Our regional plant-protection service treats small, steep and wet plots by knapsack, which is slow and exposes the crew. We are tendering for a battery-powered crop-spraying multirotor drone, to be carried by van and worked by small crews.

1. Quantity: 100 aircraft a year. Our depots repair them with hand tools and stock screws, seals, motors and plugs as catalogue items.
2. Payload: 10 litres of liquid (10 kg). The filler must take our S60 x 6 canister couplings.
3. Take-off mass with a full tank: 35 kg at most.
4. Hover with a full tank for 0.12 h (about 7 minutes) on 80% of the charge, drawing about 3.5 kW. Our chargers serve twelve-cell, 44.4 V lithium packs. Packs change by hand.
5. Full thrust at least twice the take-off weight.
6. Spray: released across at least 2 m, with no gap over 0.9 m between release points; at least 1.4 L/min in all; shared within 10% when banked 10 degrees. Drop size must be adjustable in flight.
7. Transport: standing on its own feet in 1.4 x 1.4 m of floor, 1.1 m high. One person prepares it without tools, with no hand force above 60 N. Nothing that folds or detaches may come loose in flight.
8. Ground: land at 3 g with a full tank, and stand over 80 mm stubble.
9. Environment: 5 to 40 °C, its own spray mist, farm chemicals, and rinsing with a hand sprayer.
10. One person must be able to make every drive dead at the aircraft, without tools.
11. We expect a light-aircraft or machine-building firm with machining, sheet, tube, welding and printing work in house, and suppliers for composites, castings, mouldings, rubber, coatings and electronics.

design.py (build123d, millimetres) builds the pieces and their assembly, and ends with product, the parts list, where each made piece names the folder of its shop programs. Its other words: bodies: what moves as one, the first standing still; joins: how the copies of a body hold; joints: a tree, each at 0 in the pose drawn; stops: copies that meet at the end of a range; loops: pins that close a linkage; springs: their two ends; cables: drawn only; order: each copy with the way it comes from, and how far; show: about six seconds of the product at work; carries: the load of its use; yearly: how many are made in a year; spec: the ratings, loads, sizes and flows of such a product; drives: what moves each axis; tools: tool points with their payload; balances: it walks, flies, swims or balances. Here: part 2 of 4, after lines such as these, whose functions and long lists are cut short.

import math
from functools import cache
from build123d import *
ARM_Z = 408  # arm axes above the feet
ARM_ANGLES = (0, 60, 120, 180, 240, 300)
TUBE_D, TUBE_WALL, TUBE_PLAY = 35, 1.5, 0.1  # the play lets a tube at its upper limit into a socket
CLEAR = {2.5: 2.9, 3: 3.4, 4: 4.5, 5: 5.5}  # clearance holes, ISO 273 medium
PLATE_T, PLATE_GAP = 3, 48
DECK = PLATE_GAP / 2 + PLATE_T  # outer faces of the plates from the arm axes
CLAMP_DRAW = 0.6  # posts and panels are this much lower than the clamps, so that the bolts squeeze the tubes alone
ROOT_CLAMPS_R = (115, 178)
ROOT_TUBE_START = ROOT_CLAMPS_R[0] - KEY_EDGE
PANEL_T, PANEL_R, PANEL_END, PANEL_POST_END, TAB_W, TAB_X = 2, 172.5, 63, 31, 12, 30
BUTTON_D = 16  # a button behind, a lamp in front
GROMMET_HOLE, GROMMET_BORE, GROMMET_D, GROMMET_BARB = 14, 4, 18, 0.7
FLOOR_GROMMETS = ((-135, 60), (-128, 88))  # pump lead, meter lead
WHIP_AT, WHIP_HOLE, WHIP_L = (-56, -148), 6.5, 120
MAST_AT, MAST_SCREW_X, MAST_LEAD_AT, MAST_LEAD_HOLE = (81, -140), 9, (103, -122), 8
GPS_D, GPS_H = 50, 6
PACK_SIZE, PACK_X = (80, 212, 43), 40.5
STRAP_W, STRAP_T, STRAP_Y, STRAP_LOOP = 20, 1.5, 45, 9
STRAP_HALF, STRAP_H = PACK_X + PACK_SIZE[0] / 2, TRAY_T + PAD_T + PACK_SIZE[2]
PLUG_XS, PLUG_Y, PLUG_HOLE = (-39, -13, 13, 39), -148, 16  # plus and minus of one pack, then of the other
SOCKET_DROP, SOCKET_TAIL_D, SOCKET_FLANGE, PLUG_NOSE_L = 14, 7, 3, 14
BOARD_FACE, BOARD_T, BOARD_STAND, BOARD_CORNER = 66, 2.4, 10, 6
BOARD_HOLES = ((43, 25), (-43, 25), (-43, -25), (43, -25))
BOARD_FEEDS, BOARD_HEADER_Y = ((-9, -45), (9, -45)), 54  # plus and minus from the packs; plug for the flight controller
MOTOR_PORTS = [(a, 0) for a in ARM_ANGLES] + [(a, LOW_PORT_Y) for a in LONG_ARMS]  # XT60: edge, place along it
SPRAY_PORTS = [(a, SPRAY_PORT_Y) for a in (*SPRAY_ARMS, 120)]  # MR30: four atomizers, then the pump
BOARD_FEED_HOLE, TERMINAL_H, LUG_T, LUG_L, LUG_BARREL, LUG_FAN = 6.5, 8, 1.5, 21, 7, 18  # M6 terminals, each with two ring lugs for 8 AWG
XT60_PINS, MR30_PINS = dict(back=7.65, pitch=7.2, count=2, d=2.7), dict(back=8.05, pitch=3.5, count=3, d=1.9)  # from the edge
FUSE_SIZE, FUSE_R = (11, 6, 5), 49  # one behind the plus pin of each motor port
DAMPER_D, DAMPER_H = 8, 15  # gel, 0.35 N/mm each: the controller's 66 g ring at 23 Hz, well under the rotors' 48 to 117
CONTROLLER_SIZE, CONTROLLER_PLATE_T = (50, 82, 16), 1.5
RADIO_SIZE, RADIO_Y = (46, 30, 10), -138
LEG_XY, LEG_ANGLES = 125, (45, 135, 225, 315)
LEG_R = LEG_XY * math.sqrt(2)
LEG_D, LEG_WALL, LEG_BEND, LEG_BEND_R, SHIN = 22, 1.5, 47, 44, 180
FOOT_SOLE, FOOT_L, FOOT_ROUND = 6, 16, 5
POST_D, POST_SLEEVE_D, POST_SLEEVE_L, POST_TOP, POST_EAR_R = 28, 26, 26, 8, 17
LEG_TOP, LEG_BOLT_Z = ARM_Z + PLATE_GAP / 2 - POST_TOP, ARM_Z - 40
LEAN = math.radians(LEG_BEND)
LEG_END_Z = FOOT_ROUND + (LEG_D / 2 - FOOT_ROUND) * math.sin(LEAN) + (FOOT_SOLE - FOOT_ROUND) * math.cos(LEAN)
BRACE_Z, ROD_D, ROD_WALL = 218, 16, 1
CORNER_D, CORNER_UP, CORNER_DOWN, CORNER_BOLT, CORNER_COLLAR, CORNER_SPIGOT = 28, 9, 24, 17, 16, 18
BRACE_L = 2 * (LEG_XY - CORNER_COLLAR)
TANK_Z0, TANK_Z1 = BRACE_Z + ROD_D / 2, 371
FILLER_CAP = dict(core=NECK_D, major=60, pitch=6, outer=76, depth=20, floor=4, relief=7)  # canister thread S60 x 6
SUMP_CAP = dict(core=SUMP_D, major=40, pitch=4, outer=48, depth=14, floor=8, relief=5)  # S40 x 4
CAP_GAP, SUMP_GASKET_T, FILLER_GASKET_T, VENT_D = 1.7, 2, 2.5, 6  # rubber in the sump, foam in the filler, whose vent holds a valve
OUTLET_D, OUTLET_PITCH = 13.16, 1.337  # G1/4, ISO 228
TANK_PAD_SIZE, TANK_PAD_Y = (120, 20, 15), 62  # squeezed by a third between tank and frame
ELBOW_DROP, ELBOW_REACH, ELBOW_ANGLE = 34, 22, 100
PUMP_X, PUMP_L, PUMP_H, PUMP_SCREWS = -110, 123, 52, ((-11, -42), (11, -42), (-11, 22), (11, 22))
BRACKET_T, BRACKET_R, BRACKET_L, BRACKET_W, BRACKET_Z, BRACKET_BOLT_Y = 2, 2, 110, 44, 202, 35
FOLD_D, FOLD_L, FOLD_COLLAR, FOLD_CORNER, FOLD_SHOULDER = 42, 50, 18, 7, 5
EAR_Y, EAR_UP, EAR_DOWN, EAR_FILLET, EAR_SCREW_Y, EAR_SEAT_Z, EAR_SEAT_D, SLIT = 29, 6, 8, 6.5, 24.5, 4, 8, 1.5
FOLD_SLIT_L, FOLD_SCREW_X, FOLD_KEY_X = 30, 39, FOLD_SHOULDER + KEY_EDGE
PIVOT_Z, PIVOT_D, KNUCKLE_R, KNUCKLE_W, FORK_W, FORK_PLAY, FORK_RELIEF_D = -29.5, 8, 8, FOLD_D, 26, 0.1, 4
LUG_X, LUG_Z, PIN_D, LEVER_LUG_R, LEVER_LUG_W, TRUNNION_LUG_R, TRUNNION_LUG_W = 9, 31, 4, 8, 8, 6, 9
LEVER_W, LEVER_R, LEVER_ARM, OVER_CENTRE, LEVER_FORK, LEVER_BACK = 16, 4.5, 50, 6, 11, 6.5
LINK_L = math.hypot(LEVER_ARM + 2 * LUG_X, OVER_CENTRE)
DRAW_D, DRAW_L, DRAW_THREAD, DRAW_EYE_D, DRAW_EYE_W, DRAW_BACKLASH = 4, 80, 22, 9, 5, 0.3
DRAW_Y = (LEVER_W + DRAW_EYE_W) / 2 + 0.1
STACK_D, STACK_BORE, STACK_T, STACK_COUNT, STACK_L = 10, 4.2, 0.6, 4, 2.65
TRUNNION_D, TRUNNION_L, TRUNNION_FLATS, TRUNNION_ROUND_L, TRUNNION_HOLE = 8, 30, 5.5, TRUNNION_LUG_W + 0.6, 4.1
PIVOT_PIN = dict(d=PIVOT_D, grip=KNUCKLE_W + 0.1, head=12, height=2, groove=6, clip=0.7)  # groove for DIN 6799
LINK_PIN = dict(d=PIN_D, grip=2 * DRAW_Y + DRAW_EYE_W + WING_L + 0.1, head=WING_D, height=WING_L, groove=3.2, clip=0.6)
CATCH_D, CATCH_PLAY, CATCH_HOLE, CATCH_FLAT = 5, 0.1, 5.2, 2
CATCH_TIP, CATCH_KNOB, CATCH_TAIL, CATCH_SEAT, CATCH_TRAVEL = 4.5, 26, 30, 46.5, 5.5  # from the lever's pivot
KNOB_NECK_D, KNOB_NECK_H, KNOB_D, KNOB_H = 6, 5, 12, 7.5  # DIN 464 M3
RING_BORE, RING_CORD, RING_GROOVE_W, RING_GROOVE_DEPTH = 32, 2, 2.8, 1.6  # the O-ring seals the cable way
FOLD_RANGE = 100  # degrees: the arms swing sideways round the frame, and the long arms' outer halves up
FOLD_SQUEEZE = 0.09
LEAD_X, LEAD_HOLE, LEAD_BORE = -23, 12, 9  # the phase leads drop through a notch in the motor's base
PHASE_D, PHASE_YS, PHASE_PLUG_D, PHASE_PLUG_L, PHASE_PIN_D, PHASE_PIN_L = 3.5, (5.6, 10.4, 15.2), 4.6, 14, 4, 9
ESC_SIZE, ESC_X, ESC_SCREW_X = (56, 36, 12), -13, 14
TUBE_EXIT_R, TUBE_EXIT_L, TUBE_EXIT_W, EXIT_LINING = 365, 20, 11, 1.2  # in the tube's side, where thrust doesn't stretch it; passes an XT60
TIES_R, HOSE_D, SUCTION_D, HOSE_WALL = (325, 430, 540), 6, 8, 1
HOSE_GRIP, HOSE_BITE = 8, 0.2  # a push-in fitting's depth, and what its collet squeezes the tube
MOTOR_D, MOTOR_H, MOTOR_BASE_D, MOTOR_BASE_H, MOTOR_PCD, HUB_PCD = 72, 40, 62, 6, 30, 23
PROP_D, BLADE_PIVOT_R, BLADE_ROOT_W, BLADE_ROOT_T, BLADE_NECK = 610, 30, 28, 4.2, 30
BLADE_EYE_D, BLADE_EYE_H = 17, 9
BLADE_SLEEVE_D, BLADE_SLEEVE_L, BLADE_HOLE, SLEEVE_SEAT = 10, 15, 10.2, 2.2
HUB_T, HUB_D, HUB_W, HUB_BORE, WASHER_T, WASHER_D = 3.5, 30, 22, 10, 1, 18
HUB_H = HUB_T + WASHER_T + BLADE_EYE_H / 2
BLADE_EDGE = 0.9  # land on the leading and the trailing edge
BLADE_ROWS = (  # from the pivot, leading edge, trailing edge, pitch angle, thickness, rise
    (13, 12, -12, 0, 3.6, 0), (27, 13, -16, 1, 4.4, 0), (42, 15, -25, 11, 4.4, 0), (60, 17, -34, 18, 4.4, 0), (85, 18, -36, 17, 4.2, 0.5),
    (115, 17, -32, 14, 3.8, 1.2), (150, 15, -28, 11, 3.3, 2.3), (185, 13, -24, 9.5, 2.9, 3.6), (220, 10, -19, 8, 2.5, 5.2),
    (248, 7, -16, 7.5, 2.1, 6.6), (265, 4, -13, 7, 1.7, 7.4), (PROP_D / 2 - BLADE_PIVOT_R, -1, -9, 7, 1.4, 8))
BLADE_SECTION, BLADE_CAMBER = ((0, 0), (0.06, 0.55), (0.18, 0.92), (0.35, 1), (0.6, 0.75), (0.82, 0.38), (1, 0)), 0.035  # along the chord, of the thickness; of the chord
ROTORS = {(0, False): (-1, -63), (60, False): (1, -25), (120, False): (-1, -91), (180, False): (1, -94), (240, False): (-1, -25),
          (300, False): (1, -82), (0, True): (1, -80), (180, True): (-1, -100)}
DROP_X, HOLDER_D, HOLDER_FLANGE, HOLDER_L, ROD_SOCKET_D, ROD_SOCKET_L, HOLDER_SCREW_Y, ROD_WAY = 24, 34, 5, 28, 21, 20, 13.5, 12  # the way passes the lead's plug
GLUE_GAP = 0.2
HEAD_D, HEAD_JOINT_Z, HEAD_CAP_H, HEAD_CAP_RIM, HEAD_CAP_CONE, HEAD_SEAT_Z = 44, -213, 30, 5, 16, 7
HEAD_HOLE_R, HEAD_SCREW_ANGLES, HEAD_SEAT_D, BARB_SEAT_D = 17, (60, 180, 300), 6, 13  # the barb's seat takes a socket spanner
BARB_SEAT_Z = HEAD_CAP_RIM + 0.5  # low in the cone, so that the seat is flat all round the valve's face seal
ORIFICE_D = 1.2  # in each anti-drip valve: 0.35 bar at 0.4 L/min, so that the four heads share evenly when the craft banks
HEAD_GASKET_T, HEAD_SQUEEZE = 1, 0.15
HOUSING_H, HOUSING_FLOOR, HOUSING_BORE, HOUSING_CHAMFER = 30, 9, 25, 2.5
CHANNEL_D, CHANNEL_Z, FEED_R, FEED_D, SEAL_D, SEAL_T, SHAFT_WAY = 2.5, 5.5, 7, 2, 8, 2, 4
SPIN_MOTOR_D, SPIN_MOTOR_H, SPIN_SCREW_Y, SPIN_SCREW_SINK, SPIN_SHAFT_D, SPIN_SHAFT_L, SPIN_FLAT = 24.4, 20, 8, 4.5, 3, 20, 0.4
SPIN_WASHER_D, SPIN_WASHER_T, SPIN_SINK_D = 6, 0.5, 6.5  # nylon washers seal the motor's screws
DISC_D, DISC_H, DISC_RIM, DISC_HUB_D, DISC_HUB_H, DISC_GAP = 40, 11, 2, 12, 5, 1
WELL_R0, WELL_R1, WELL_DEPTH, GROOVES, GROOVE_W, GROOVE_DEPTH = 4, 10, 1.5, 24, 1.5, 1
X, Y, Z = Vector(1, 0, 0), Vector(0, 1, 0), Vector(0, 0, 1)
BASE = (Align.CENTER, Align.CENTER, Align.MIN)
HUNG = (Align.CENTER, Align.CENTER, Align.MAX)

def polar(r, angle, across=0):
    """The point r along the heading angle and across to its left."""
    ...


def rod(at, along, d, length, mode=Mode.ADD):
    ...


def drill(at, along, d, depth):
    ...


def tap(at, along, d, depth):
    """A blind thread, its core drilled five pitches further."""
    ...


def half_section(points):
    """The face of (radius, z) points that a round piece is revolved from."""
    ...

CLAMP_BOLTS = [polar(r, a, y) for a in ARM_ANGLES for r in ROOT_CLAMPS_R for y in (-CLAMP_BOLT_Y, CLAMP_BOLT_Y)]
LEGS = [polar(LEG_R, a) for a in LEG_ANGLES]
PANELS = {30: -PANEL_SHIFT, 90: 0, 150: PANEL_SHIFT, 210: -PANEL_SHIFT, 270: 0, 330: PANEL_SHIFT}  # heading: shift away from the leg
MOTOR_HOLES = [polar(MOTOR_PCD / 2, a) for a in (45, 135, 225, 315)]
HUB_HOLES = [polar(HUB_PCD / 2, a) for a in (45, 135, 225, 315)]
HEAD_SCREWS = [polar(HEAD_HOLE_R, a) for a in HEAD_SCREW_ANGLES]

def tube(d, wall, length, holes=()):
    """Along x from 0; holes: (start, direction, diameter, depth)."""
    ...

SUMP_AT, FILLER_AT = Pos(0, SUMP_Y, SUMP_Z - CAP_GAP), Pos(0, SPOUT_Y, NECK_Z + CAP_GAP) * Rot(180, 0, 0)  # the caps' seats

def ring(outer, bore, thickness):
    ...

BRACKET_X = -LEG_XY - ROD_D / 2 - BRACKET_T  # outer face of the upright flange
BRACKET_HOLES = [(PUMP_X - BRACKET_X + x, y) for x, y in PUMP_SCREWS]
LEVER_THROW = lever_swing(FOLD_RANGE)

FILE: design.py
# ================================================================ propellers
def hub_sketch():
    with BuildSketch() as hub:
        SlotCenterToCenter(2 * BLADE_PIVOT_R, HUB_W)
        Circle(HUB_D / 2)
        fillet([v for v in hub.vertices() if abs(v.X) < HUB_D / 2 and abs(v.Y) > 1], 8)
    return hub.sketch


@cache
def make_hub_plate():
    """Two of these, boss to boss, leave room for the blade roots and their washers."""
    with BuildPart() as hub:
        extrude(hub_sketch(), HUB_T)
        Cylinder(HUB_D / 2, HUB_H, align=BASE)
        for points, d in (([(0, 0)], HUB_BORE), (HUB_HOLES, CLEAR[3]), ([(-BLADE_PIVOT_R, 0), (BLADE_PIVOT_R, 0)], 5.1)):
            with Locations(*points):
                Hole(d / 2)
        for x in (-BLADE_PIVOT_R, BLADE_PIVOT_R):
            drill((x, 0, HUB_T), -Z, BLADE_SLEEVE_D + 0.05, SLEEVE_SEAT)
    return hub.part


def camber_point(row, share, sense):
    """A point on a blade's mean line, share 0 at the leading edge and 1 at the trailing edge."""
    x, lead, trail, pitch, _, rise = row
    y, camber = lead + (trail - lead) * share, BLADE_CAMBER * (lead - trail) * min(pitch / 7, 1)
    return Vector(x, sense * y, rise + y * math.tan(math.radians(pitch)) + 4 * camber * share * (1 - share))


def aerofoil(row, sense):
    back, face = ([camber_point(row, s, sense) + Z * side * (BLADE_EDGE + t * (row[4] - BLADE_EDGE)) / 2 for s, t in BLADE_SECTION] for side in (1, -1))
    steps = [s for s, _ in BLADE_SECTION]
    return Wire([Edge.make_spline(back, parameters=steps), Edge.make_line(back[-1], face[-1]), Edge.make_spline(face, parameters=steps), Edge.make_line(face[0], back[0])])


def blade(sense):
    with BuildPart() as piece:
        with BuildSketch():
            with Locations(((BLADE_NECK - BLADE_ROOT_W / 2) / 2, 0)):
                SlotOverall(BLADE_NECK + BLADE_ROOT_W / 2, BLADE_ROOT_W)
        extrude(amount=BLADE_ROOT_T / 2, both=True)
        with BuildSketch():
            Circle(BLADE_EYE_D / 2)
        extrude(amount=BLADE_EYE_H / 2, both=True, taper=1)
        add(Solid.make_loft([aerofoil(row, sense) for row in BLADE_ROWS]))
        drill((0, 0, -BLADE_EYE_H), Z, BLADE_HOLE, 2 * BLADE_EYE_H)
    return piece.part


@cache
def make_anticlockwise_blade():
    return blade(1)


@cache
def make_clockwise_blade():
    with BuildPart() as piece:
        mirror(make_anticlockwise_blade(), about=Plane.XZ)
    return piece.part


# ================================================================ atomizers
ROD_BORE_R = (ROD_D + GLUE_GAP) / 2
HOLDER_PROFILE = ((HOLDER_D / 2, 0), (HOLDER_D / 2, HOLDER_FLANGE - 0.5), (HOLDER_D / 2 - 0.5, HOLDER_FLANGE), (ROD_SOCKET_D / 2, HOLDER_FLANGE),
                  (ROD_SOCKET_D / 2, HOLDER_L - 1), (ROD_SOCKET_D / 2 - 1, HOLDER_L))
HEAD_CAP_PROFILE = ((HEAD_D / 2, 0), (HEAD_D / 2, HEAD_CAP_RIM), (ROD_SOCKET_D / 2 - 0.5, HEAD_CAP_CONE), (ROD_SOCKET_D / 2 - 0.5, HEAD_CAP_H - 0.5), (ROD_SOCKET_D / 2 - 1, HEAD_CAP_H))
HOUSING_PROFILE = ((HEAD_D / 2 - HOUSING_CHAMFER, 0), (HEAD_D / 2, HOUSING_CHAMFER), (HEAD_D / 2, HOUSING_H))
HOUSING_BORE_PROFILE = ((HOUSING_BORE / 2 + 0.5, HOUSING_H), (HOUSING_BORE / 2, HOUSING_H - 0.5), (HOUSING_BORE / 2, HOUSING_FLOOR))
DISC_PROFILE = ((DISC_HUB_D / 2 - 0.5, 0), (DISC_HUB_D / 2, 0.5), (DISC_HUB_D / 2, DISC_HUB_H), (DISC_D / 2, DISC_H - DISC_RIM), (DISC_D / 2, DISC_H))


def rod_socket(top):
    """Bore for a drop rod, from its mouth at top."""
    return [(ROD_BORE_R + 0.4, top), (ROD_BORE_R, top - 0.4), (ROD_BORE_R, top - ROD_SOCKET_L)]


@cache
def make_rod_holder():
    with BuildPart() as holder:
        revolve(half_section([(ROD_WAY / 2, 0), *HOLDER_PROFILE, *rod_socket(HOLDER_L), (ROD_WAY / 2, HOLDER_L - ROD_SOCKET_L)]), Axis.Z)
        for y in (-HOLDER_SCREW_Y, HOLDER_SCREW_Y):
            drill((0, y, 0), Z, 3, HOLDER_FLANGE)
    return holder.part


@cache
def make_atomizer_cap():
    with BuildPart() as cap:
        revolve(half_section([(ROD_WAY / 2, 0), *HEAD_CAP_PROFILE, *rod_socket(HEAD_CAP_H), (ROD_WAY / 2, HEAD_CAP_H - ROD_SOCKET_L)]), Axis.Z)
        for (x, y), z, seat, d in [*((p, HEAD_SEAT_Z, HEAD_SEAT_D, CLEAR[3]) for p in HEAD_SCREWS), ((HEAD_HOLE_R, 0), BARB_SEAT_Z, BARB_SEAT_D, 5)]:
            drill((x, y, z), Z, seat, HEAD_CAP_H)
            drill((x, y, 0), Z, d, HEAD_CAP_H)
    return cap.part


@cache
def make_atomizer_gasket():
    with BuildPart() as gasket:
        with BuildSketch():
            Circle(HEAD_D / 2)
            Circle(HOUSING_BORE / 2, mode=Mode.SUBTRACT)
            with Locations(*HEAD_SCREWS, (HEAD_HOLE_R, 0)):
                Circle(CLEAR[3] / 2, mode=Mode.SUBTRACT)
        extrude(amount=HEAD_GASKET_T)
    return gasket.part


@cache
def make_atomizer_housing():
    """Holds the motor; the liquid runs down its wall, in along its floor and out over the disc's well."""
    with BuildPart() as housing:
        revolve(half_section([(0, 0), *HOUSING_PROFILE, *HOUSING_BORE_PROFILE, (0, HOUSING_FLOOR)]), Axis.Z)
        drill((0, 0, 0), Z, SHAFT_WAY, HOUSING_FLOOR)
        drill((0, 0, HOUSING_FLOOR), -Z, SEAL_D, SEAL_T)
        for x, y in HEAD_SCREWS:
            tap((x, y, HOUSING_H), -Z, 3, 10)
        for y in (-SPIN_SCREW_Y, SPIN_SCREW_Y):
            drill((0, y, 0), Z, CLEAR[2.5], HOUSING_FLOOR)
            drill((0, y, 0), Z, SPIN_SINK_D, SPIN_SCREW_SINK)
        drill((HEAD_HOLE_R, 0, HOUSING_H), -Z, CHANNEL_D, HOUSING_H - CHANNEL_Z + 1)
        drill((HEAD_D / 2, 0, CHANNEL_Z), -X, CHANNEL_D, HEAD_D / 2 - FEED_R + 1)
        add(Solid.make_cone(CHANNEL_D / 2, 0, 0.3 * CHANNEL_D, Plane((FEED_R - 1, 0, CHANNEL_Z), z_dir=-X)), mode=Mode.SUBTRACT)
        drill((HEAD_D / 2, 0, CHANNEL_Z), -X, 3, 4)
        drill((FEED_R, 0, 0), Z, FEED_D, CHANNEL_Z)
    return housing.part


@cache
def make_atomizer_disc():
    with BuildPart() as disc:
        revolve(half_section([(0, 0), *DISC_PROFILE, (0, DISC_H)]), Axis.Z)
        with BuildSketch(Plane.XY.offset(DISC_H)):
            Circle(WELL_R1)
            Circle(WELL_R0, mode=Mode.SUBTRACT)
        extrude(amount=-WELL_DEPTH, mode=Mode.SUBTRACT)
        with BuildSketch(Plane.XY.offset(DISC_H)):
            with PolarLocations((WELL_R1 + DISC_D / 2) / 2, GROOVES):
                Rectangle(DISC_D / 2 - WELL_R1 + 2, GROOVE_W)
        extrude(amount=-GROOVE_DEPTH, mode=Mode.SUBTRACT)
        drill((0, 0, 0), Z, SPIN_SHAFT_D + 0.02, DISC_H)
        drill((-DISC_HUB_D, 0, DISC_HUB_H / 2), X, 3, 2 * DISC_HUB_D)  # two set screws, for balance
    return disc.part


# ================================================================ bought: fasteners
@cache
def make_cap_screw(d, length):
    """ISO 4762."""
    head, key = {2.5: (4.5, 2), 3: (5.5, 2.5), 4: (7, 3)}[d]
    with BuildPart() as screw:
        Cylinder(head / 2, d, align=BASE)
        Cylinder(d / 2, length, align=HUNG)
        with BuildSketch(Plane.XY.offset(d)):
            RegularPolygon(key / 2, 6, major_radius=False)
        extrude(amount=-0.55 * d, mode=Mode.SUBTRACT)
    return screw.part


@cache
def make_button_screw(d, length):
    """ISO 7380."""
    key, rim = {3: (2, 2.85), 4: (2.5, 3.8), 5: (3, 4.75), 6: (4, 5.25)}[d]
    with BuildPart() as screw:
        revolve(half_section([(0, -length), (d / 2, -length), (d / 2, 0), (rim, 0), (rim, 0.1 * d), (0.75 * d, 0.38 * d), (0.42 * d, 0.55 * d), (0, 0.55 * d)]), Axis.Z)
        with BuildSketch(Plane.XY.offset(0.55 * d)):
            RegularPolygon(key / 2, 6, major_radius=False)
        extrude(amount=-0.35 * d, mode=Mode.SUBTRACT)
    return screw.part


@cache
def make_set_screw(d, length):
    """ISO 4026."""
    with BuildPart() as screw:
        Cylinder(d / 2, length, align=HUNG)
        with BuildSketch():
            RegularPolygon(d / 4, 6, major_radius=False)
        extrude(amount=-1.5, mode=Mode.SUBTRACT)
    return screw.part


@cache
def make_lock_nut(d):
    """ISO 10511."""
    flats, body, height = {4: (7, 3.2, 5), 5: (8, 4.7, 6.2)}[d]
    with BuildPart() as nut:
        with BuildSketch():
            RegularPolygon(flats / 2, 6, major_radius=False)
        extrude(amount=body)
        Cylinder(flats / 2 - 0.25, height, align=BASE)
        Hole(d / 2)
    return nut.part


@cache
def make_standoff(length):
    with BuildPart() as standoff:
        with BuildSketch():
            RegularPolygon(2.75, 6, major_radius=False)
            Circle(1.5, mode=Mode.SUBTRACT)
        extrude(amount=length)
    return standoff.part


@cache
def make_e_clip(groove, outer, thickness):
    """DIN 6799, open toward +x."""
    with BuildPart() as clip:
        with BuildSketch():
            Circle(outer / 2)
            Circle(groove / 2, mode=Mode.SUBTRACT)
            Rectangle(outer, 0.85 * groove, align=(Align.MIN, Align.CENTER), mode=Mode.SUBTRACT)
        extrude(amount=thickness)
    return clip.part


@cache
def make_nut(d, flats, height):
    with BuildPart() as nut:
        with BuildSketch():
            RegularPolygon(flats / 2, 6, major_radius=False)
            Circle(d / 2, mode=Mode.SUBTRACT)
        extrude(amount=height)
    return nut.part


@cache
def make_draw_bolt():
    """A swing bolt along x, its eye about z."""
    with BuildPart() as bolt:
        Cylinder(DRAW_EYE_D / 2, DRAW_EYE_W)
        rod((0, 0, 0), X, DRAW_D, DRAW_L)
        Hole(PIN_D / 2)
    return bolt.part


@cache
def make_spring_stack():
    """Disc springs in series as they sit, the small ends outward."""
    rise, inner, outer = STACK_L / STACK_COUNT, STACK_BORE / 2, STACK_D / 2
    with BuildPart() as stack:
        for k in range(STACK_COUNT):
            low, high = (inner, outer) if k % 2 == 0 else (outer, inner)
            land = math.copysign(0.8, high - low)
            revolve(half_section([(r, k * rise + z) for r, z in ((low, 0), (low + land, 0), (high, rise - STACK_T), (high, rise), (high - land, rise), (low, STACK_T))]), Axis.Z)
    return stack.part


@cache
def make_catch_knob():
    """DIN 464."""
    with BuildPart() as knob:
        Cylinder(1.5, 4, align=HUNG)
        Cylinder(KNOB_NECK_D / 2, KNOB_NECK_H, align=BASE)
        rod((0, 0, KNOB_NECK_H), Z, KNOB_D, KNOB_H - KNOB_NECK_H)
        chamfer(knob.edges().group_by(Axis.Z)[-1], 0.4)
    return knob.part


@cache
def make_dowel(length):
    with BuildPart() as dowel:
        Cylinder(PIN_D / 2, length, align=BASE)
        chamfer(dowel.edges().filter_by(GeomType.CIRCLE), 0.4)
    return dowel.part


@cache
def make_fold_ring():
    with BuildPart() as seal:
        Torus((RING_BORE + RING_CORD) / 2, RING_CORD / 2)
    return seal.part


@cache
def make_blade_washer():
    return ring(WASHER_D, BLADE_SLEEVE_D + 0.5, WASHER_T)


@cache
def make_grommet(hole, bore, outer):
    """Pushed in from above until its tapered barb springs out under the plate."""
    with BuildPart() as grommet:
        revolve(half_section([(bore / 2, -1.5), (hole / 2 - 0.3, -1.5), (hole / 2 + GROMMET_BARB, 0), (hole / 2, 0), (hole / 2, PLATE_T), (outer / 2, PLATE_T), (outer / 2, PLATE_T + 1.5), (bore / 2, PLATE_T + 1.5)]), Axis.Z)
    return grommet.part


@cache
def make_bush(hole, bore, length):
    """Lines a hole for leads; its rim lies on z = 0."""
    with BuildPart() as bush:
        revolve(half_section([(bore / 2, 1), (hole / 2 + 0.8, 1), (hole / 2 + 0.8, 0), (0.515 * hole, 0), (0.515 * hole, -length), (bore / 2, -length)]), Axis.Z)
    return bush.part


@cache
def make_tube_grommet():
    """Sits in the -y side of an arm that lies along x, and follows its wall."""
    with BuildPart() as grommet:
        for grow, shells in ((2, ((TUBE_D + 2, 1), (TUBE_D - 2 * TUBE_WALL, 1))), (0, ((TUBE_D, TUBE_WALL),))):
            with BuildSketch(Plane.XZ):
                SlotOverall(TUBE_EXIT_L + 2 * grow, TUBE_EXIT_W + 2 * grow)
                SlotOverall(TUBE_EXIT_L - 2 * EXIT_LINING, TUBE_EXIT_W - 2 * EXIT_LINING, mode=Mode.SUBTRACT)
            plug = extrude(amount=TUBE_D, mode=Mode.PRIVATE)
            for d, wall in shells:
                add(plug & Pos(-TUBE_D / 2, 0, 0) * tube(d, wall, TUBE_D))
    return grommet.part


def tie_drop(d):
    return (d + HOSE_D) / 2 + 0.3


@cache
def make_tie(d, band):
    """Round a tube of d along x and the hose under it."""
    with BuildPart() as tie:
        for grow, mode in ((band, Mode.ADD), (0, Mode.SUBTRACT)):
            r, small, drop = d / 2 + grow, HOSE_D / 2 + 0.3 + grow, tie_drop(d)
            lean = math.degrees(math.asin((r - small) / drop))
            (y0, z0), (y1, z1) = polar(r, -lean), polar(small, -lean)
            with BuildSketch(Plane.YZ):
                with BuildLine():
                    ThreePointArc((y0, z0), (0, r), (-y0, z0))
                    Line((-y0, z0), (-y1, z1 - drop))
                    ThreePointArc((-y1, z1 - drop), (0, -drop - small), (y1, z1 - drop))
                    Line((y1, z1 - drop), (y0, z0))
                make_face()
            extrude(amount=1.8, both=True, mode=mode)
        with Locations((0, d / 2 + 2.6, 0)):
            Box(6.2, 4.6, 6.4)
    return tie.part


@cache
def make_foot():
    """Pushed into the leg's end, which lies at z = 0."""
    with BuildPart() as foot:
        rod((0, 0, -FOOT_SOLE), Z, LEG_D, FOOT_SOLE)
        fillet(foot.edges().group_by(Axis.Z)[0], FOOT_ROUND)
        rod((0, 0, 0), Z, LEG_D - 2 * LEG_WALL + 0.6, FOOT_L)
        drill((0, 0, 0), Z, 12, FOOT_L)
    return foot.part


# ================================================================ bought: drives
MOTOR_BEARINGS_Z = (1, 24)  # two 6800, 10 x 19 x 5


@cache
def make_motor_base():
    with BuildPart() as base:
        revolve(half_section([(9.5, 0), (MOTOR_BASE_D / 2 - 2, 0), (MOTOR_BASE_D / 2 + 2, MOTOR_BASE_H), (12, MOTOR_BASE_H), (12, 29), (9.5, 29), (9.5, 24), (8.5, 24), (8.5, 6), (9.5, 6)]), Axis.Z)
        for x, y in MOTOR_HOLES:
            drill((x, y, 0), Z, 4, MOTOR_BASE_H)
        with BuildSketch():  # notch for the phase leads
            with Locations((LEAD_X - LEAD_HOLE / 2, 0)):
                SlotCenterToCenter(LEAD_HOLE, LEAD_HOLE)
        extrude(amount=MOTOR_BASE_H, mode=Mode.SUBTRACT)
    return base.part


@cache
def make_motor_stator():
    """24 wound teeth on a 62 x 15 stack"""
    with BuildPart() as stator:
        with BuildSketch(Plane.XY.offset(11)):
            Circle(19)
            Circle(12, mode=Mode.SUBTRACT)
        extrude(amount=15)
        with BuildSketch(Plane.XY.offset(8.5)):
            with PolarLocations(24.5, 24):
                Rectangle(12.6, 4.4)
        extrude(amount=20)
    return stator.part


@cache
def make_motor_bell():
    r = MOTOR_D / 2
    with BuildPart() as bell:
        revolve(half_section([(0, 0.5), (5, 0.5), (5, 29), (6.4, 29), (6.4, 31), (16, 31), (18, 33), (31.5, 31.5), (31.5, 7), (r, 7), (r, 32), (r - 4, 36), (17, 36), (16, MOTOR_H), (0, MOTOR_H)]), Axis.Z)
        Cylinder(HUB_BORE / 2 - 0.03, MOTOR_H + 3, align=(Align.CENTER, Align.CENTER, Align.MIN))  # pilot for the hub
        with BuildSketch(Plane.XY.offset(30)):
            with PolarLocations(24.5, 6):
                SlotOverall(18, 9, rotation=90)
        extrude(amount=7, mode=Mode.SUBTRACT)
        for x, y in HUB_HOLES:
            drill((x, y, MOTOR_H), -Z, 3, 9)
    return bell.part


@cache
def make_motor_bearing():
    return ring(19, 10, 5)


@cache
def make_speed_controller():
    length, width, height = ESC_SIZE
    with BuildPart() as esc:
        with BuildSketch():
            RectangleRounded(length, width, 2)
        extrude(amount=height)
        with Locations((0, 0, height)):
            with GridLocations(0, 5, 1, 6):
                Box(length, 2.5, 3, mode=Mode.SUBTRACT)
        for x in (-ESC_SCREW_X, ESC_SCREW_X):
            drill((x, 0, 0), Z, 3, 6)
        for y in PHASE_YS:
            drill((length / 2, y, height / 2), -X, PHASE_PIN_D - 0.04, PHASE_PIN_L + 0.5)
    return esc.part


@cache
def make_phase_plug():
    with BuildPart() as plug:
        Cylinder(PHASE_PIN_D / 2, PHASE_PIN_L, align=HUNG)
        Cylinder(PHASE_PLUG_D / 2, PHASE_PLUG_L, align=BASE)
    return plug.part


@cache
def make_spin_motor():
    """Its face at z = 0, the shaft downward."""
    with BuildPart() as motor:
        Cylinder(SPIN_MOTOR_D / 2, SPIN_MOTOR_H, align=BASE)
        drill((0, 0, 0), Z, SPIN_SHAFT_D + 0.06, 18)
        drill((0, 0, 5), Z, 11, 11)
        for y in (-SPIN_SCREW_Y, SPIN_SCREW_Y):
            drill((0, y, 0), Z, 2.5, 4)
    return motor.part


@cache
def make_spin_rotor():
    with BuildPart() as rotor:
        rod((0, 0, -SPIN_SHAFT_L), Z, SPIN_SHAFT_D, SPIN_SHAFT_L + 17.5)
        rod((0, 0, 5.1), Z, 10, 10.8)
        with Locations((SPIN_SHAFT_D / 2, 0, -SPIN_SHAFT_L)):
            Box(2 * SPIN_FLAT, SPIN_SHAFT_D, 12, mode=Mode.SUBTRACT)
    return rotor.part


@cache
def make_shaft_seal():
    return ring(SEAL_D + 0.2, SPIN_SHAFT_D, SEAL_T)


PUMP_AXIS_Z, PUMP_INLET, PUMP_OUTLET = -27, (8, PUMP_L / 2, -34), (-38, 32, -27)


@cache
def make_pump():
    """Hangs from its foot at z = 0, the motor toward -y."""
    with BuildPart() as pump:
        with Locations((0, -10, 0)):
            Box(34, 78, 7, align=HUNG)
        rod((0, -PUMP_L / 2, PUMP_AXIS_Z), Y, 44, 68)
        chamfer(pump.edges().group_by(Axis.Y)[0], 3)
        with BuildSketch(Plane.XZ.offset(-4)):
            with Locations((0, PUMP_AXIS_Z)):
                RectangleRounded(50, 2 * (PUMP_H + PUMP_AXIS_Z), 10)
        extrude(amount=-44)
        for port, inward, d in ((PUMP_INLET, -Y, SUCTION_D), (PUMP_OUTLET, X, HOSE_D)):
            rod(port, inward, d + 5, 15)
            drill(port, inward, d - HOSE_BITE, HOSE_GRIP)
            drill(port, inward, d - 2, 32)
        drill((0, 26, PUMP_AXIS_Z), Y, 30, 12)  # valve chamber
        drill((0, -52, PUMP_AXIS_Z), Y, 25, 44)
        drill((0, -PUMP_L / 2, PUMP_AXIS_Z), Y, 5.06, 73)
        for x, y in PUMP_SCREWS:
            drill((x, y, 0), -Z, 3, 6.8)
    return pump.part


@cache
def make_pump_rotor():
    with BuildPart() as rotor:
        rod((0, -51.9, PUMP_AXIS_Z), Y, 24, 43.8)
        rod((0, -56.5, PUMP_AXIS_Z), Y, 5, 67)
    return rotor.part


# ================================================================ bought: liquid
@cache
def make_elbow_stud():
    with BuildPart() as stud:
        with BuildSketch():
            RegularPolygon(8, 6, major_radius=False)
        extrude(amount=5.5)
        Cylinder(OUTLET_D / 2, 7, align=HUNG)
        Cylinder(5, ELBOW_DROP - 6, align=BASE)
        Hole(3)
    return stud.part


@cache
def make_elbow_body():
    with BuildPart() as body:
        rod((0, 0, ELBOW_DROP - 12), Z, 17, 21)
        fillet(body.edges().group_by(Axis.Z)[-1], 5)
        rod((0, 0, ELBOW_DROP), X, 15, ELBOW_REACH)
        drill((0, 0, ELBOW_DROP - 12), Z, 10, 6)
        drill((0, 0, ELBOW_DROP - 12), Z, 6, 15.5)
        drill((0, 0, ELBOW_DROP), X, 5.6, ELBOW_REACH)
        drill((ELBOW_REACH, 0, ELBOW_DROP), -X, SUCTION_D - HOSE_BITE, HOSE_GRIP)
    return body.part


@cache
def make_strainer():
    """A mesh thimble whose rim lies on the sump cap's floor"""
    with BuildPart() as strainer:
        revolve(half_section([(9, 0), (14.35, 0), (14.35, 1.5), (10, 1.5), (9, 22), (0, 22), (0, 21.2), (8.2, 21.2)]), Axis.Z)
        for z in (6, 11, 16):
            for angle in (0, 60, 120):
                drill((*polar(-12, angle), z), (*polar(1, angle), 0), 3.5, 24)
    return strainer.part


METER_HALF, TEE_HALF, TEE_X = 23, 17, 6.5


@cache
def make_flow_meter():
    with BuildPart() as meter:
        rod((0, -10, 0), Y, 32, 20)
        chamfer(meter.edges().filter_by(GeomType.CIRCLE), 2)
        rod((-METER_HALF, 0, 0), X, 12, 2 * METER_HALF)
        drill((-METER_HALF, 0, 0), X, 6, 2 * METER_HALF)
        for side in (-1, 1):
            drill((side * METER_HALF, 0, 0), -side * X, SUCTION_D - HOSE_BITE, HOSE_GRIP)
    return meter.part


@cache
def make_hose_tee():
    """One inlet below, two outlets above."""
    with BuildPart() as tee:
        rod((0, 0, -TEE_HALF), Z, 13, TEE_HALF)
        with BuildSketch(Plane.XY.offset(-3)):
            SlotCenterToCenter(2 * TEE_X, 13.5)
        extrude(amount=TEE_HALF)
        for x in (-TEE_X, TEE_X):
            rod((x, 0, 0), Z, 11, TEE_HALF)
            drill((x, 0, 0), Z, HOSE_D - HOSE_BITE, TEE_HALF)
        drill((0, 0, -TEE_HALF), Z, HOSE_D - HOSE_BITE, TEE_HALF + 2)
        drill((-TEE_X, 0, 2), X, 3.5, 2 * TEE_X)
    return tee.part


@cache
def make_vent_valve():
    """A duckbill that lets air in and no liquid out; its rim lies on z = 0."""
    with BuildPart() as valve:
        revolve(half_section([(1.5, 0.8), (4.5, 0.8), (4.5, 0), (VENT_D / 2 + 0.1, 0), (VENT_D / 2 + 0.1, -5), (0.6, -11), (0, -11), (0, -10.5), (1.5, -5)]), Axis.Z)
    return valve.part


BARB_H = 18


@cache
def make_hose_barb():
    with BuildPart() as barb:
        revolve(half_section([(0, -4.5), (2.5, -4.5), (2.5, 0), (2, 0), (2, 7), (2.4, 7), (2, 10.5), (2.4, 10.5), (2, 14), (2.4, 14), (1.9, BARB_H), (0, BARB_H)]), Axis.Z)
        with BuildSketch():
            RegularPolygon(4, 6, major_radius=False, rotation=30)
        extrude(amount=4)
        Hole(ORIFICE_D / 2)
        drill((0, 0, 0), -Z, CHANNEL_D, 4.5)
        drill((0, 0, 1), Z, CHANNEL_D, BARB_H)
    return barb.part


# ================================================================ bought: electrics
def rounded_box(size, r):
    with BuildPart() as box:
        Box(*size, align=BASE)
        fillet(box.edges(), r)
    return box.part


@cache
def make_battery():
    return rounded_box(PACK_SIZE, 4)


@cache
def make_radio():
    return rounded_box(RADIO_SIZE, 1.5)


@cache
def make_battery_strap():
    """Over both packs; each end passes down and up through two slots of the tray, whose underside lies at z = 0, and closes on itself."""
    a, b, t = STRAP_HALF, STRAP_HALF + STRAP_LOOP, STRAP_T
    with BuildPart() as strap:
        with BuildSketch(Plane.XZ) as band:
            Polygon((0, STRAP_H + t), (0, STRAP_H), (a, STRAP_H), (a, -t), (b + t, -t), (b + t, 4), (a + 2 * t, 16), (a + 2 * t, 42), (a + t, 42), (a + t, STRAP_H + t), align=None)
            fillet(band.vertices().sort_by_distance((a + t, STRAP_H + t, 0))[0], 1 + t)
            Polygon((a + t, 0), (b, 0), (b, 3.5), (a + t, 15.5), align=None, mode=Mode.SUBTRACT)
            mirror(about=Plane.YZ)
        extrude(amount=STRAP_W / 2, both=True)
    return strap.part


PLUG_H = 26
FLANGE_R, LATCH_W, LATCH_T, LATCH_BITE, LATCH_NOTCH = PLUG_HOLE / 2 + 2, 6, 1.4, 0.6, 1.6  # each plug's thumb latch hooks into a notch under its socket's flange


@cache
def make_pack_socket(pin, nose):
    """The airframe's half, dead when unplugged: a pin at the bottom of a well. The flange lies on z = 0."""
    floor = SOCKET_FLANGE - PLUG_NOSE_L - 0.5
    with BuildPart() as socket:
        Cylinder(FLANGE_R, SOCKET_FLANGE, align=BASE)
        with Locations((0, LATCH_BITE + 0.3 - FLANGE_R, 0)):
            Box(LATCH_W + 1, 5, LATCH_NOTCH, align=(Align.CENTER, Align.MAX, Align.MIN), mode=Mode.SUBTRACT)
        Cylinder(PLUG_HOLE / 2, SOCKET_DROP, align=HUNG)
        Cylinder(SOCKET_TAIL_D / 2, SOCKET_DROP + 6, align=HUNG)
        drill((0, 0, floor), Z, nose + 0.2, PLUG_H)
        rod((0, 0, floor), Z, pin, PLUG_NOSE_L - 2)
    return socket.part


@cache
def make_pack_plug(pin, nose):
    """The pack's half, live: its contact lies 3 deep in an insulating nose. Pressing the latch's top lifts its hook out."""
    inner, low, high = -FLANGE_R - 0.3, 0.2 - SOCKET_FLANGE, LATCH_NOTCH - 0.2 - SOCKET_FLANGE
    with BuildPart() as plug:
        revolve(half_section([(0, -PLUG_NOSE_L), (nose / 2, -PLUG_NOSE_L), (nose / 2, 0), (8, 0), (8, 12), (7.3, 14), (8, 16), (8, PLUG_H - 6), (5, PLUG_H), (0, PLUG_H)]), Axis.Z)
        with BuildSketch(Plane.YZ):
            Polygon((inner - LATCH_T, low), (inner, low), (LATCH_BITE - FLANGE_R, high), (inner, high), (inner, 4), (-7, 4), (-7, 6), (inner, 6), (inner, 15), (inner - LATCH_T, 15), align=None)
        extrude(amount=LATCH_W / 2, both=True)
        drill((0, 0, -PLUG_NOSE_L), Z, pin + 0.2, 3)
        drill((0, 0, -PLUG_NOSE_L), Z, pin - 0.04, PLUG_NOSE_L)
    return plug.part


@cache
def make_feed_terminal():
    with BuildPart() as terminal:
        Cylinder(6.5, TERMINAL_H, align=BASE)
        Cylinder(BOARD_FEED_HOLE / 2 - 0.05, BOARD_T + 1, align=HUNG)
        drill((0, 0, TERMINAL_H), -Z, 6, TERMINAL_H - 0.4)
    return terminal.part


@cache
def make_ring_lug():
    """Its barrel toward -y."""
    with BuildPart() as lug:
        with BuildSketch():
            Circle(6)
            Rectangle(LUG_BARREL, 12, align=(Align.CENTER, Align.MAX))
            Circle(3.2, mode=Mode.SUBTRACT)
        extrude(amount=LUG_T)
        rod((0, -LUG_L, LUG_BARREL / 2), Y, LUG_BARREL, 12)
    return lug.part


XT60, MR30 = (15.6, 8.2), (11, 5.4)  # width and height
PORT_L, PORT_NOSE, PORT_PLUG_L = 10, 6, 16


def keyed_sketch(width, height, shrink=0):
    with BuildSketch(Plane.YZ) as key:
        with Locations((0, height / 2)):
            Rectangle(width - 2 * shrink, height - 2 * shrink)
        chamfer(key.vertices().group_by(Axis.X)[0], (height - 2 * shrink) / 4)
    return key.sketch


@cache
def make_port_socket(width, height):
    """On the board's edge at x = 0, its nose toward +x."""
    with BuildPart() as socket:
        extrude(keyed_sketch(width, height), -PORT_L)
        extrude(keyed_sketch(width, height, 1), PORT_NOSE)
    return socket.part


@cache
def make_port_plug(width, height):
    with BuildPart() as plug:
        extrude(keyed_sketch(width, height), PORT_PLUG_L)
        extrude(keyed_sketch(width, height, 1.02), PORT_NOSE, mode=Mode.SUBTRACT)
    return plug.part


@cache
def make_branch_fuse():
    with BuildPart() as fuse:
        Box(*FUSE_SIZE, align=BASE)
    return fuse.part


@cache
def make_damper():
    with BuildPart() as damper:
        revolve(half_section([(0, -5), (1.5, -5), (1.5, 0), (DAMPER_D / 2 - 0.5, 0), (DAMPER_D / 2, 2), (DAMPER_D / 2, DAMPER_H), (1.5, DAMPER_H), (1.5, DAMPER_H - 5.5), (0, DAMPER_H - 5.5)]), Axis.Z)
        with BuildSketch():
            RegularPolygon(3.5, 6, major_radius=False)
        extrude(amount=1.5)
    return damper.part


@cache
def make_flight_controller():
    width, length, height = CONTROLLER_SIZE
    with BuildPart() as controller:
        with BuildSketch():
            RectangleRounded(width, length, 6)
        extrude(amount=height)
        chamfer(controller.edges().group_by(Axis.Z)[-1], 1.5)
        with Locations((0, 5, height)):
            with GridLocations(28, 11, 2, 5):
                Box(11, 4.5, 6, mode=Mode.SUBTRACT)  # sockets for power, antenna, radio and sensors
        with Locations((0, -length / 2, height / 2)):
            Box(38, 6, 8, mode=Mode.SUBTRACT)  # output rail
    return controller.part


@cache
def make_panel_unit():
    """The arming button and the status lamp share this 16 mm body; the bezel lies on z = 0."""
    with BuildPart() as unit:
        revolve(half_section([(0, -20), (BUTTON_D / 2 - 1, -20), (BUTTON_D / 2, -14), (BUTTON_D / 2, 0), (9.5, 0), (9, 2), (6, 2), (6, 1), (5.5, 1), (5.5, 2.5), (0, 2.5)]), Axis.Z)
    return unit.part


@cache
def make_gps():
    with BuildPart() as gps:
        Cylinder(GPS_D / 2, GPS_H, align=BASE)
        fillet(gps.edges().group_by(Axis.Z)[-1], 3)
    return gps.part


@cache
def make_whip():
    with BuildPart() as whip:
        revolve(half_section([(0, 6), (WHIP_HOLE / 2, 6), (WHIP_HOLE / 2, 0), (5, 0), (5, -30), (4.5, -60), (1.5, -WHIP_L), (0, -WHIP_L)]), Axis.Z)
    return whip.part


# ================================================================ placing the copies, and the order in which they go in
places, bodies = {}, {"frame": []}
joins, joints, stops, loops, springs, drives, cables = [], [], [], [], [], [], []
# Screws in tapped holes are set with medium threadlocker, the plug of the atomizer's cross way and the frame's panels with sealant
CENTRE, BOARD_TOP = Pos(0, 0, ARM_Z), -PLATE_GAP / 2 + BOARD_STAND + BOARD_T
FLIP, SIDEWAYS = Rot(180, 0, 0), Rot(-90, 0, 0)

def put(piece, at, body="frame"):
    places.setdefault(piece, []).append(at)
    bodies.setdefault(body, []).append(name := f"{piece}-{len(places[piece])}")
    return name


def latest(piece):
    return f"{piece}-{len(places[piece])}"


def facing(point, way, x=None):
    return Location(Plane(point, x_dir=x, z_dir=way))


def spot(at, point=(0, 0, 0)):
    return [round(v, 3) for v in (at * Pos(*point)).position]


def heading(at, way):
    return [round(v, 5) for v in ((at * Pos(*way)).position - at.position).normalized()]


def step(names, at, way, travel):
    return {"put": [names] if isinstance(names, str) else names, "from": heading(at, way), "travel": travel}


def group(name, steps, frame, way, travel, **more):
    """What is built on the bench, and then brought in as one."""
    return [{"group": name, "steps": steps}, step("@" + name, frame, way, travel) | more]


def fit(piece, at, points, way, travel, body="frame"):
    """Copies whose own z points along way, and that come from there: screws, nuts, standoffs."""
    return step([put(piece, at * facing(p, way), body) for p in points], at, way, travel)


def level(points, z):
    return [(x, y, z) for x, y in points]


def hinge(name, on, moves, at, point, axis, **more):
    joints.append({"name": name, "type": "hinge", "on": on, "moves": moves, "at": spot(at, point), "axis": heading(at, axis), **more})


def arm_frame(angle):
    return CENTRE * Rot(0, 0, angle)


def clamp_halves(arm, r, side, body="frame"):
    return put("Tube clamp", arm * facing((r, 0, 0), X, side * Y), body)


def clamp_key(arm, r, side, half, body="frame"):
    """A dowel pressed through a clamp's crown, flush with its back."""
    dowel = put("Dowel 4x8", arm * facing((r, 0, side * PLATE_GAP / 2), -side * Z), body)
    joins.append([dowel, half, "press"])
    return dowel


def ring_lug(feed, upper):
    """Two lie back to back on each terminal, one from each pack."""
    return CENTRE * Pos(*feed, BOARD_TOP + TERMINAL_H + LUG_T) * (Location() if upper else Rot(0, 0, LUG_FAN) * Rot(0, 180, 0))


def build_electronics():
    floor = -PLATE_GAP / 2
    board = put("Power board", CENTRE * Pos(0, 0, floor + BOARD_STAND))
    on_board, plugs = [{"put": [board]}], []
    for ports, kind in ((MOTOR_PORTS, "XT60"), (SPRAY_PORTS, "MR30")):
        for angle, across in ports:
            at = arm_frame(angle) * Pos(BOARD_FACE, across, BOARD_TOP)
            socket, plug = put(f"{kind} socket", at), put(f"{kind} plug", at)
            joins.extend([[socket, board, "solder"], [plug, socket, "press"]])  # plugs hold by their spring contacts and pull out by hand
            on_board.append(step(socket, at, Z, 12))
            plugs.append(step(plug, at, X, 8))
    terminals = [put("Feed terminal", CENTRE * Pos(*p, BOARD_TOP)) for p in BOARD_FEEDS]
    joins.extend([terminal, board, "solder"] for terminal in terminals)
    on_board.append(step(terminals, CENTRE, Z, 10))
    fuses = [put("Branch fuse", arm_frame(angle) * Pos(FUSE_R, across + XT60_PINS["pitch"] / 2, BOARD_TOP)) for angle, across in MOTOR_PORTS]
    joins.extend([fuse, board, "solder"] for fuse in fuses)
    on_board.append(step(fuses, CENTRE, Z, 10))
    plugs += [*(step([put("Ring lug", ring_lug(p, upper)) for p in BOARD_FEEDS], CENTRE, Z, 15) for upper in (False, True)),
              fit("Button screw M6x10", CENTRE, level(BOARD_FEEDS, BOARD_TOP + TERMINAL_H + 2 * LUG_T), Z, 12)]
    shelf = put("Controller plate", CENTRE * Pos(0, 0, BOARD_TOP + DAMPER_H))
    controller = put("Flight controller", CENTRE * Pos(0, 0, BOARD_TOP + DAMPER_H + CONTROLLER_PLATE_T))
    radio = put("Radio link", CENTRE * Pos(0, RADIO_Y, floor))
    joins.extend([[controller, shelf, "glue"], [radio, "Bottom plate-1", "glue"]])  # double-sided foam tape, which peels off
    return [fit("Standoff M3x10", CENTRE, level(BOARD_HOLES, floor), Z, 12), fit("Button screw M3x8", CENTRE, level(BOARD_HOLES, -DECK), -Z, 10),
            *group("board", on_board, CENTRE, Z, 20), fit("Damper", CENTRE, level(BOARD_HOLES, BOARD_TOP), Z, 20), *plugs, step(shelf, CENTRE, Z, 10),
            fit("Button screw M3x6", CENTRE, level(BOARD_HOLES, BOARD_TOP + DAMPER_H + CONTROLLER_PLATE_T), Z, 10), step(controller, CENTRE, Z, 10), step(radio, CENTRE, Z, 20),
            fit("Whip antenna", CENTRE, [(*WHIP_AT, -DECK)], Z, 10) | {"from": [0, 0, -1]}, fit("Antenna nut", CENTRE, [(*WHIP_AT, floor)], Z, 10)]


def build_top_plate():
    plate = put("Top plate", CENTRE * Pos(0, 0, PLATE_GAP / 2))
    sockets = [put("Red pack socket" if k % 2 == 0 else "Black pack socket", CENTRE * Pos(x, PLUG_Y, DECK)) for k, x in enumerate(PLUG_XS)]
    grommet = put("Small grommet", CENTRE * Pos(*MAST_LEAD_AT, PLATE_GAP / 2))
    foot = put("Mast foot", CENTRE * Pos(*MAST_AT, DECK))
    joins.append([grommet, plate, "snap"])
    return [{"put": [plate]}, step(sockets, CENTRE, Z, 25), fit("Socket nut", CENTRE, [(x, PLUG_Y, PLATE_GAP / 2) for x in PLUG_XS], -Z, 20), step(grommet, CENTRE, Z, 8), step(foot, CENTRE, Z, 10),
            fit("Button screw M3x8", CENTRE, [(MAST_AT[0] + x, MAST_AT[1], PLATE_GAP / 2) for x in (-MAST_SCREW_X, MAST_SCREW_X)], -Z, 10)]


def build_frame():
    floor = -PLATE_GAP / 2
    plate, grommets = put("Bottom plate", CENTRE * Pos(0, 0, -DECK)), fit("Grommet", CENTRE, level(FLOOR_GROMMETS, -DECK), Z, 8)
    joins.extend([grommet, plate, "snap"] for grommet in grommets["put"])
    steps = [{"put": [plate]}, grommets, *build_electronics()]
    posts = [put("Leg post", arm_frame(a) * Pos(LEG_R, 0, floor)) for a in LEG_ANGLES]
    lower, upper = ([clamp_halves(arm_frame(a), r, side) for a in ARM_ANGLES for r in ROOT_CLAMPS_R] for side in (-1, 1))
    tubes = [put("Root tube", arm_frame(a) * Pos(ROOT_TUBE_START, 0, 0)) for a in ARM_ANGLES]
    joins.extend([tubes[k // 2], half, "clamp"] for halves in (lower, upper) for k, half in enumerate(halves))
    dowels = [clamp_key(arm_frame(a), ROOT_CLAMPS_R[0], -1, half) for a, half in zip(ARM_ANGLES, lower[::2])]
    steps += [step(parts, CENTRE, Z, 80) for parts in (posts, lower, dowels)]
    for angle, root in zip(ARM_ANGLES, tubes):
        arm = arm_frame(angle)
        steps += group(f"root tube {angle}", [{"put": [root]}, fit("Root bush", arm, [(ROOT_TUBE_START, 0, 0)], -X, 10)], CENTRE, Z, 80)
        joins.append([latest("Root bush"), root, "press"])
    steps.append(step(upper, CENTRE, Z, 80))
    for angle, shift in PANELS.items():
        at = arm_frame(angle) * facing((PANEL_R, shift, -CLAMP_DRAW / 2), X, Y)
        if shift:
            steps.append(step(put("Side panel", at), CENTRE, Z, 55))
            continue
        unit = put("Arming button" if angle == 270 else "Status lamp", at * Pos(0, 0, PANEL_T))
        steps += group(f"panel {angle}", [{"put": [put("End panel", at)]}, step(unit, at, Z, 25), fit("Panel nut", at, [(0, 0, 0)], -Z, 25)], CENTRE, Z, 55)
    return [*steps, *group("top plate", build_top_plate(), CENTRE, Z, 45), fit("Cap screw M4x60", CENTRE, level(CLAMP_BOLTS, DECK), Z, 65),
            fit("Lock nut M4", CENTRE, level(CLAMP_BOLTS, -DECK), -Z, 12), fit("Button screw M5x10", CENTRE, level(LEGS, DECK), Z, 15)]


def cross_bolt(at, half):
    """A shear pin through a leg: the lock nut is only run up to touch."""
    return [fit("Cap screw M4x35", at, [(0, -half, 0)], -Y, 40), fit("Lock nut M4", at, [(0, half, 0)], Y, 12)]


def build_tank():
    tank, sump, neck = put("Tank", Location()), SUMP_AT, FILLER_AT
    outlet = sump * Pos(0, 0, -SUMP_CAP["floor"]) * Rot(0, 0, ELBOW_ANGLE) * FLIP
    gasket, strainer = put("Sump gasket", sump), put("Strainer", sump)
    pads = [put("Tank pad", Pos(0, y, (TANK_Z1 + ARM_Z - DECK - TANK_PAD_SIZE[2]) / 2)) for y in (-TANK_PAD_Y, TANK_PAD_Y)]
    cap, liner = put("Filler cap", neck, "filler cap"), put("Filler gasket", neck, "filler cap")
    vent = put("Vent valve", neck * Pos(0, 0, -FILLER_CAP["floor"]) * FLIP, "filler cap")
    joints.append({"name": "filler cap", "type": "screw", "on": "frame", "moves": "filler cap", "at": spot(neck), "axis": [0, 0, 1], "pitch": FILLER_CAP["pitch"],
                   "range": [0, 360 * FILLER_CAP["depth"] / FILLER_CAP["pitch"]], "comes_out": True, "holds_by": [liner, tank]})
    joins.extend([[strainer, gasket, "press"], [liner, cap, "press"], [vent, cap, "press"], *([p, "Bottom plate-1", "glue"] for p in pads)])
    return [{"put": [tank]}, step(pads, sump, Z, 20),
            *group("sump", [{"put": [put("Sump cap", sump)]}, step(gasket, sump, Z, 20), step(strainer, sump, Z, 20)], sump, -Z, 24, lead=SUMP_CAP["pitch"], at=spot(sump)),
            step([put("Elbow stud", outlet), put("Elbow body", outlet)], sump, -Z, 12),
            *group("filler", [{"put": [cap]}, step(liner, neck, Z, 25), step(vent, neck, -Z, 15)], sump, Z, 24, lead=FILLER_CAP["pitch"], at=spot(neck))]


def build_undercarriage():
    """The braces are bonded into a square, the legs pass up through its corners, and the tank is lowered in."""
    world = Location()
    corners = [put("Brace corner", Rot(0, 0, a) * Pos(LEG_R, 0, BRACE_Z)) for a in LEG_ANGLES]
    braces = [put("Pump brace" if k == 1 else "Brace", Rot(0, 0, 90 * k) * Pos(BRACE_L / 2, LEG_XY, BRACE_Z) * Rot(0, 0, 180)) for k in range(4)]
    joins.extend([braces[k], corners[(k + j) % 4], "glue"] for k in range(4) for j in (0, 1))
    steps = [{"put": [braces[0]]}, step(corners[0], world, X, 25), step(corners[1], world, -X, 25), step([braces[1], braces[3]], world, -Y, 25),
             *group("rear brace", [{"put": [braces[2]]}, step(corners[2], world, -X, 25), step(corners[3], world, X, 25)], world, -Y, 25)]
    hang = Pos(BRACKET_X, 0, BRACKET_Z)
    pump = [put("Pump", Pos(PUMP_X, 0, BRACKET_Z)), put("Pump rotor", Pos(PUMP_X, 0, BRACKET_Z), "pump rotor")]
    hinge("pump", "frame", "pump rotor", Pos(PUMP_X, 0, BRACKET_Z), (0, 0, PUMP_AXIS_Z), Y)
    drives.append({"joint": "pump", "by": pump, "rated": 0.15, "peak": 0.3, "speed": 18000})
    bolts = [(y, BRACE_Z - BRACKET_Z) for y in (-BRACKET_BOLT_Y, BRACKET_BOLT_Y)]
    steps += [step([put("Brace sleeve", hang * facing((BRACKET_T, *b), X)) for b in bolts], world, -X, 25),
              *group("pump", [{"put": [put("Pump bracket", hang)]}, step(pump, hang, -Z, 10), fit("Button screw M3x8", hang, level(BRACKET_HOLES, BRACKET_T), Z, 10)], world, -X, 70),
              fit("Cap screw M4x25", hang, [(0, *b) for b in bolts], -X, 30), fit("Lock nut M4", hang, [(BRACKET_T + ROD_D, *b) for b in bolts], X, 12)]
    for angle in LEG_ANGLES:
        at = Rot(0, 0, angle) * Pos(LEG_R, 0, 0)
        end = at * facing((SHIN * math.sin(LEAN), 0, LEG_END_Z), (-math.sin(LEAN), 0, math.cos(LEAN)))
        leg, foot = put("Leg", at), put("Foot", end)
        joins.append([foot, leg, "press"])
        steps += [step(leg, at, -Z, 240), step(foot, end, -Z, 25), *cross_bolt(at * Pos(0, 0, BRACE_Z - CORNER_BOLT), CORNER_D / 2 + 0.5)]
    steps = group("undercarriage", [*steps, *group("tank", build_tank(), world, Z, 340)], world, -Z, 70)
    for angle in LEG_ANGLES:
        steps += cross_bolt(Rot(0, 0, angle) * Pos(LEG_R, 0, LEG_BOLT_Z), POST_SLEEVE_D / 2)
    return steps


def ear_screws(at, xs, body):
    return fit("Cap screw M4x12", at, [(x, y, EAR_SEAT_Z) for x in xs for y in (-EAR_SCREW_Y, EAR_SCREW_Y)], Z, 30, body)


def fold_key(at, side, body):
    return fit("Button screw M4x6", at, [(side * FOLD_KEY_X, -FOLD_D / 2, 0)], -Y, 12, body)


def pin_and_clip(piece, clip, sizes, start, body):
    """start: under the pin's head, z along the pin, x the way in which its clip goes on."""
    return step(put(piece, start, body), start, -Z, sizes["grip"] + 6), step(put(clip, start * Pos(0, 0, sizes["grip"] + 0.025), body), start, -X, 10)


def build_draw(name, at, outer, knee, body):
    """The outer socket with its trunnion and both draw bolts; the thin nuts only push the arm open."""
    trunnion, flat = at * facing((LUG_X, 0, LUG_Z), Y, (LUG_X - knee[0], 0, LUG_Z - knee[1])), TRUNNION_FLATS / 2
    steps = [{"put": [outer]}, step(put("Trunnion", trunnion, body), at, Y, TRUNNION_L)]
    for k, z in enumerate((-DRAW_Y, DRAW_Y), 1):
        bolt = [{"put": [put("Draw bolt", trunnion * Pos(-LINK_L, 0, z), body)]},
                step(put("Thin nut M4", trunnion * facing((-flat - DRAW_BACKLASH, 0, z), -X, Z), body), trunnion, X, DRAW_THREAD)]
        steps += [*group(f"{name} bolt {k}", bolt, trunnion, -X, 18), fit("Disc spring stack", trunnion, [(flat, 0, z)], X, 12, body),
                  step(put("Lock nut M4", trunnion * facing((flat + STACK_L, 0, z), X, Z), body), trunnion, X, 10)]
    return group(f"{name} draw", steps, at, (1, 0, 0.03), DRAW_L)


def build_lever(name, at, look, body):
    """The lever with its safety catch; at: its own frame. Returns the steps, the lever and the catch's bolt."""
    catch = f"{name} catch"
    lever, spring = put(look, at, body), put("Catch spring", at * facing((-CATCH_SEAT, 0, 0), X), body)
    bolt, knob = put("Catch bolt", at * facing((-CATCH_TAIL, 0, 0), X, Y), catch), put("Catch knob", at * facing((-CATCH_KNOB, CATCH_FLAT, 0), Y), catch)
    joints.append({"name": catch, "type": "slide", "on": body, "moves": catch, "at": spot(at, (-CATCH_KNOB, 0, 0)), "axis": heading(at, -X), "range": [0, CATCH_TRAVEL]})
    stops.extend({"joint": catch, "at": end, "between": [knob, lever]} for end in (0, CATCH_TRAVEL))
    springs.append({"copy": spring, "from": [body, spot(at, (-CATCH_SEAT, 0, 0))], "to": [catch, spot(at, (-CATCH_TAIL, 0, 0))]})
    return group(body, [{"put": [lever]}, step(spring, at, X, 55), step(bolt, at, X, 40), step(knob, at, Y, 15)], at, -X, 20), lever, bolt


def build_fold(name, at, on, moves, held, sockets, lever_look="Fold lever", first=()):
    """A fold on the end of the tube held; first: what moves out of its way. Returns its steps and its outer socket."""
    lever_body, link_body, after = f"{name} lever", f"{name} draw bolts", {**dict(first), f"{name} catch": CATCH_TRAVEL}
    inner, outer = put(sockets[0], at, on), put(sockets[1], at, moves)
    seal = put("Fold O-ring", at * facing((RING_CORD / 2 - RING_GROOVE_DEPTH, 0, 0), X), on)
    dowel = put("Dowel 4x16", at * facing((-LUG_X, -LEVER_W / 2, LUG_Z), Y), on)
    knee, eyes = (-LUG_X - LEVER_ARM, LUG_Z - OVER_CENTRE), DRAW_Y + DRAW_EYE_W / 2
    joins.extend([[dowel, inner, "press"], [seal, inner, "glue"], [inner, held, "clamp"]])
    lever_steps, lever, bolt = build_lever(name, at * facing((-LUG_X, 0, LUG_Z), -Y, X), lever_look, lever_body)
    hinge(name, on, moves, at, (0, 0, PIVOT_Z), Y, range=[-FOLD_SQUEEZE, FOLD_RANGE], after=after)
    hinge(lever_body, on, lever_body, at, (-LUG_X, 0, LUG_Z), Y, range=[0, LEVER_THROW], holds_by=[bolt, inner], after=after)
    hinge(link_body, lever_body, link_body, at, (knee[0], 0, knee[1]), Y)
    loops.append({"between": [link_body, moves], "at": spot(at, (LUG_X, 0, LUG_Z)), "axis": heading(at, Y)})
    stops.extend([{"joint": lever_body, "at": 0, "between": [lever, inner]}, {"joint": lever_body, "at": LEVER_THROW, "between": [outer, inner]}])
    link_pin, link_clip = pin_and_clip("Link pin", "E-clip 3.2", LINK_PIN, at * facing((knee[0], -eyes - 0.05, knee[1]), Y, -Z), link_body)
    steps = [{"put": [inner]}, step(seal, at, X, 10), *lever_steps, step(dowel, at, Y, 20), *build_draw(name, at, outer, knee, link_body),
             *pin_and_clip("Pivot pin", "E-clip 6", PIVOT_PIN, at * facing((0, -PIVOT_PIN["grip"] / 2, PIVOT_Z), Y, Z), on),
             link_pin, fit("Wing sleeve", at, [(knee[0], eyes, knee[1])], Y, 20, link_body), link_clip, ear_screws(at, [-FOLD_SCREW_X], on), ear_screws(at, [FOLD_SCREW_X], moves)]
    return [*group(name, steps, at, X, FOLD_L + 25), fold_key(at, -1, on)], outer


def parked(angle, low):
    """A rotor's hub turned across its arm, and both blades folded inboard."""
    name, (sense, blades_heading) = f"{'low ' * low}rotor {angle}", ROTORS[angle, low]
    turn = (sense * (angle + 90 - blades_heading) + 90) % 180 - 90
    first = sense * ((angle - blades_heading - sense * turn + 180) % 360 - 180)
    return {name: turn, f"{name} blade 1": first, f"{name} blade 2": -first}


PARKED = {joint: value for key in ROTORS for joint, value in parked(*key).items()}
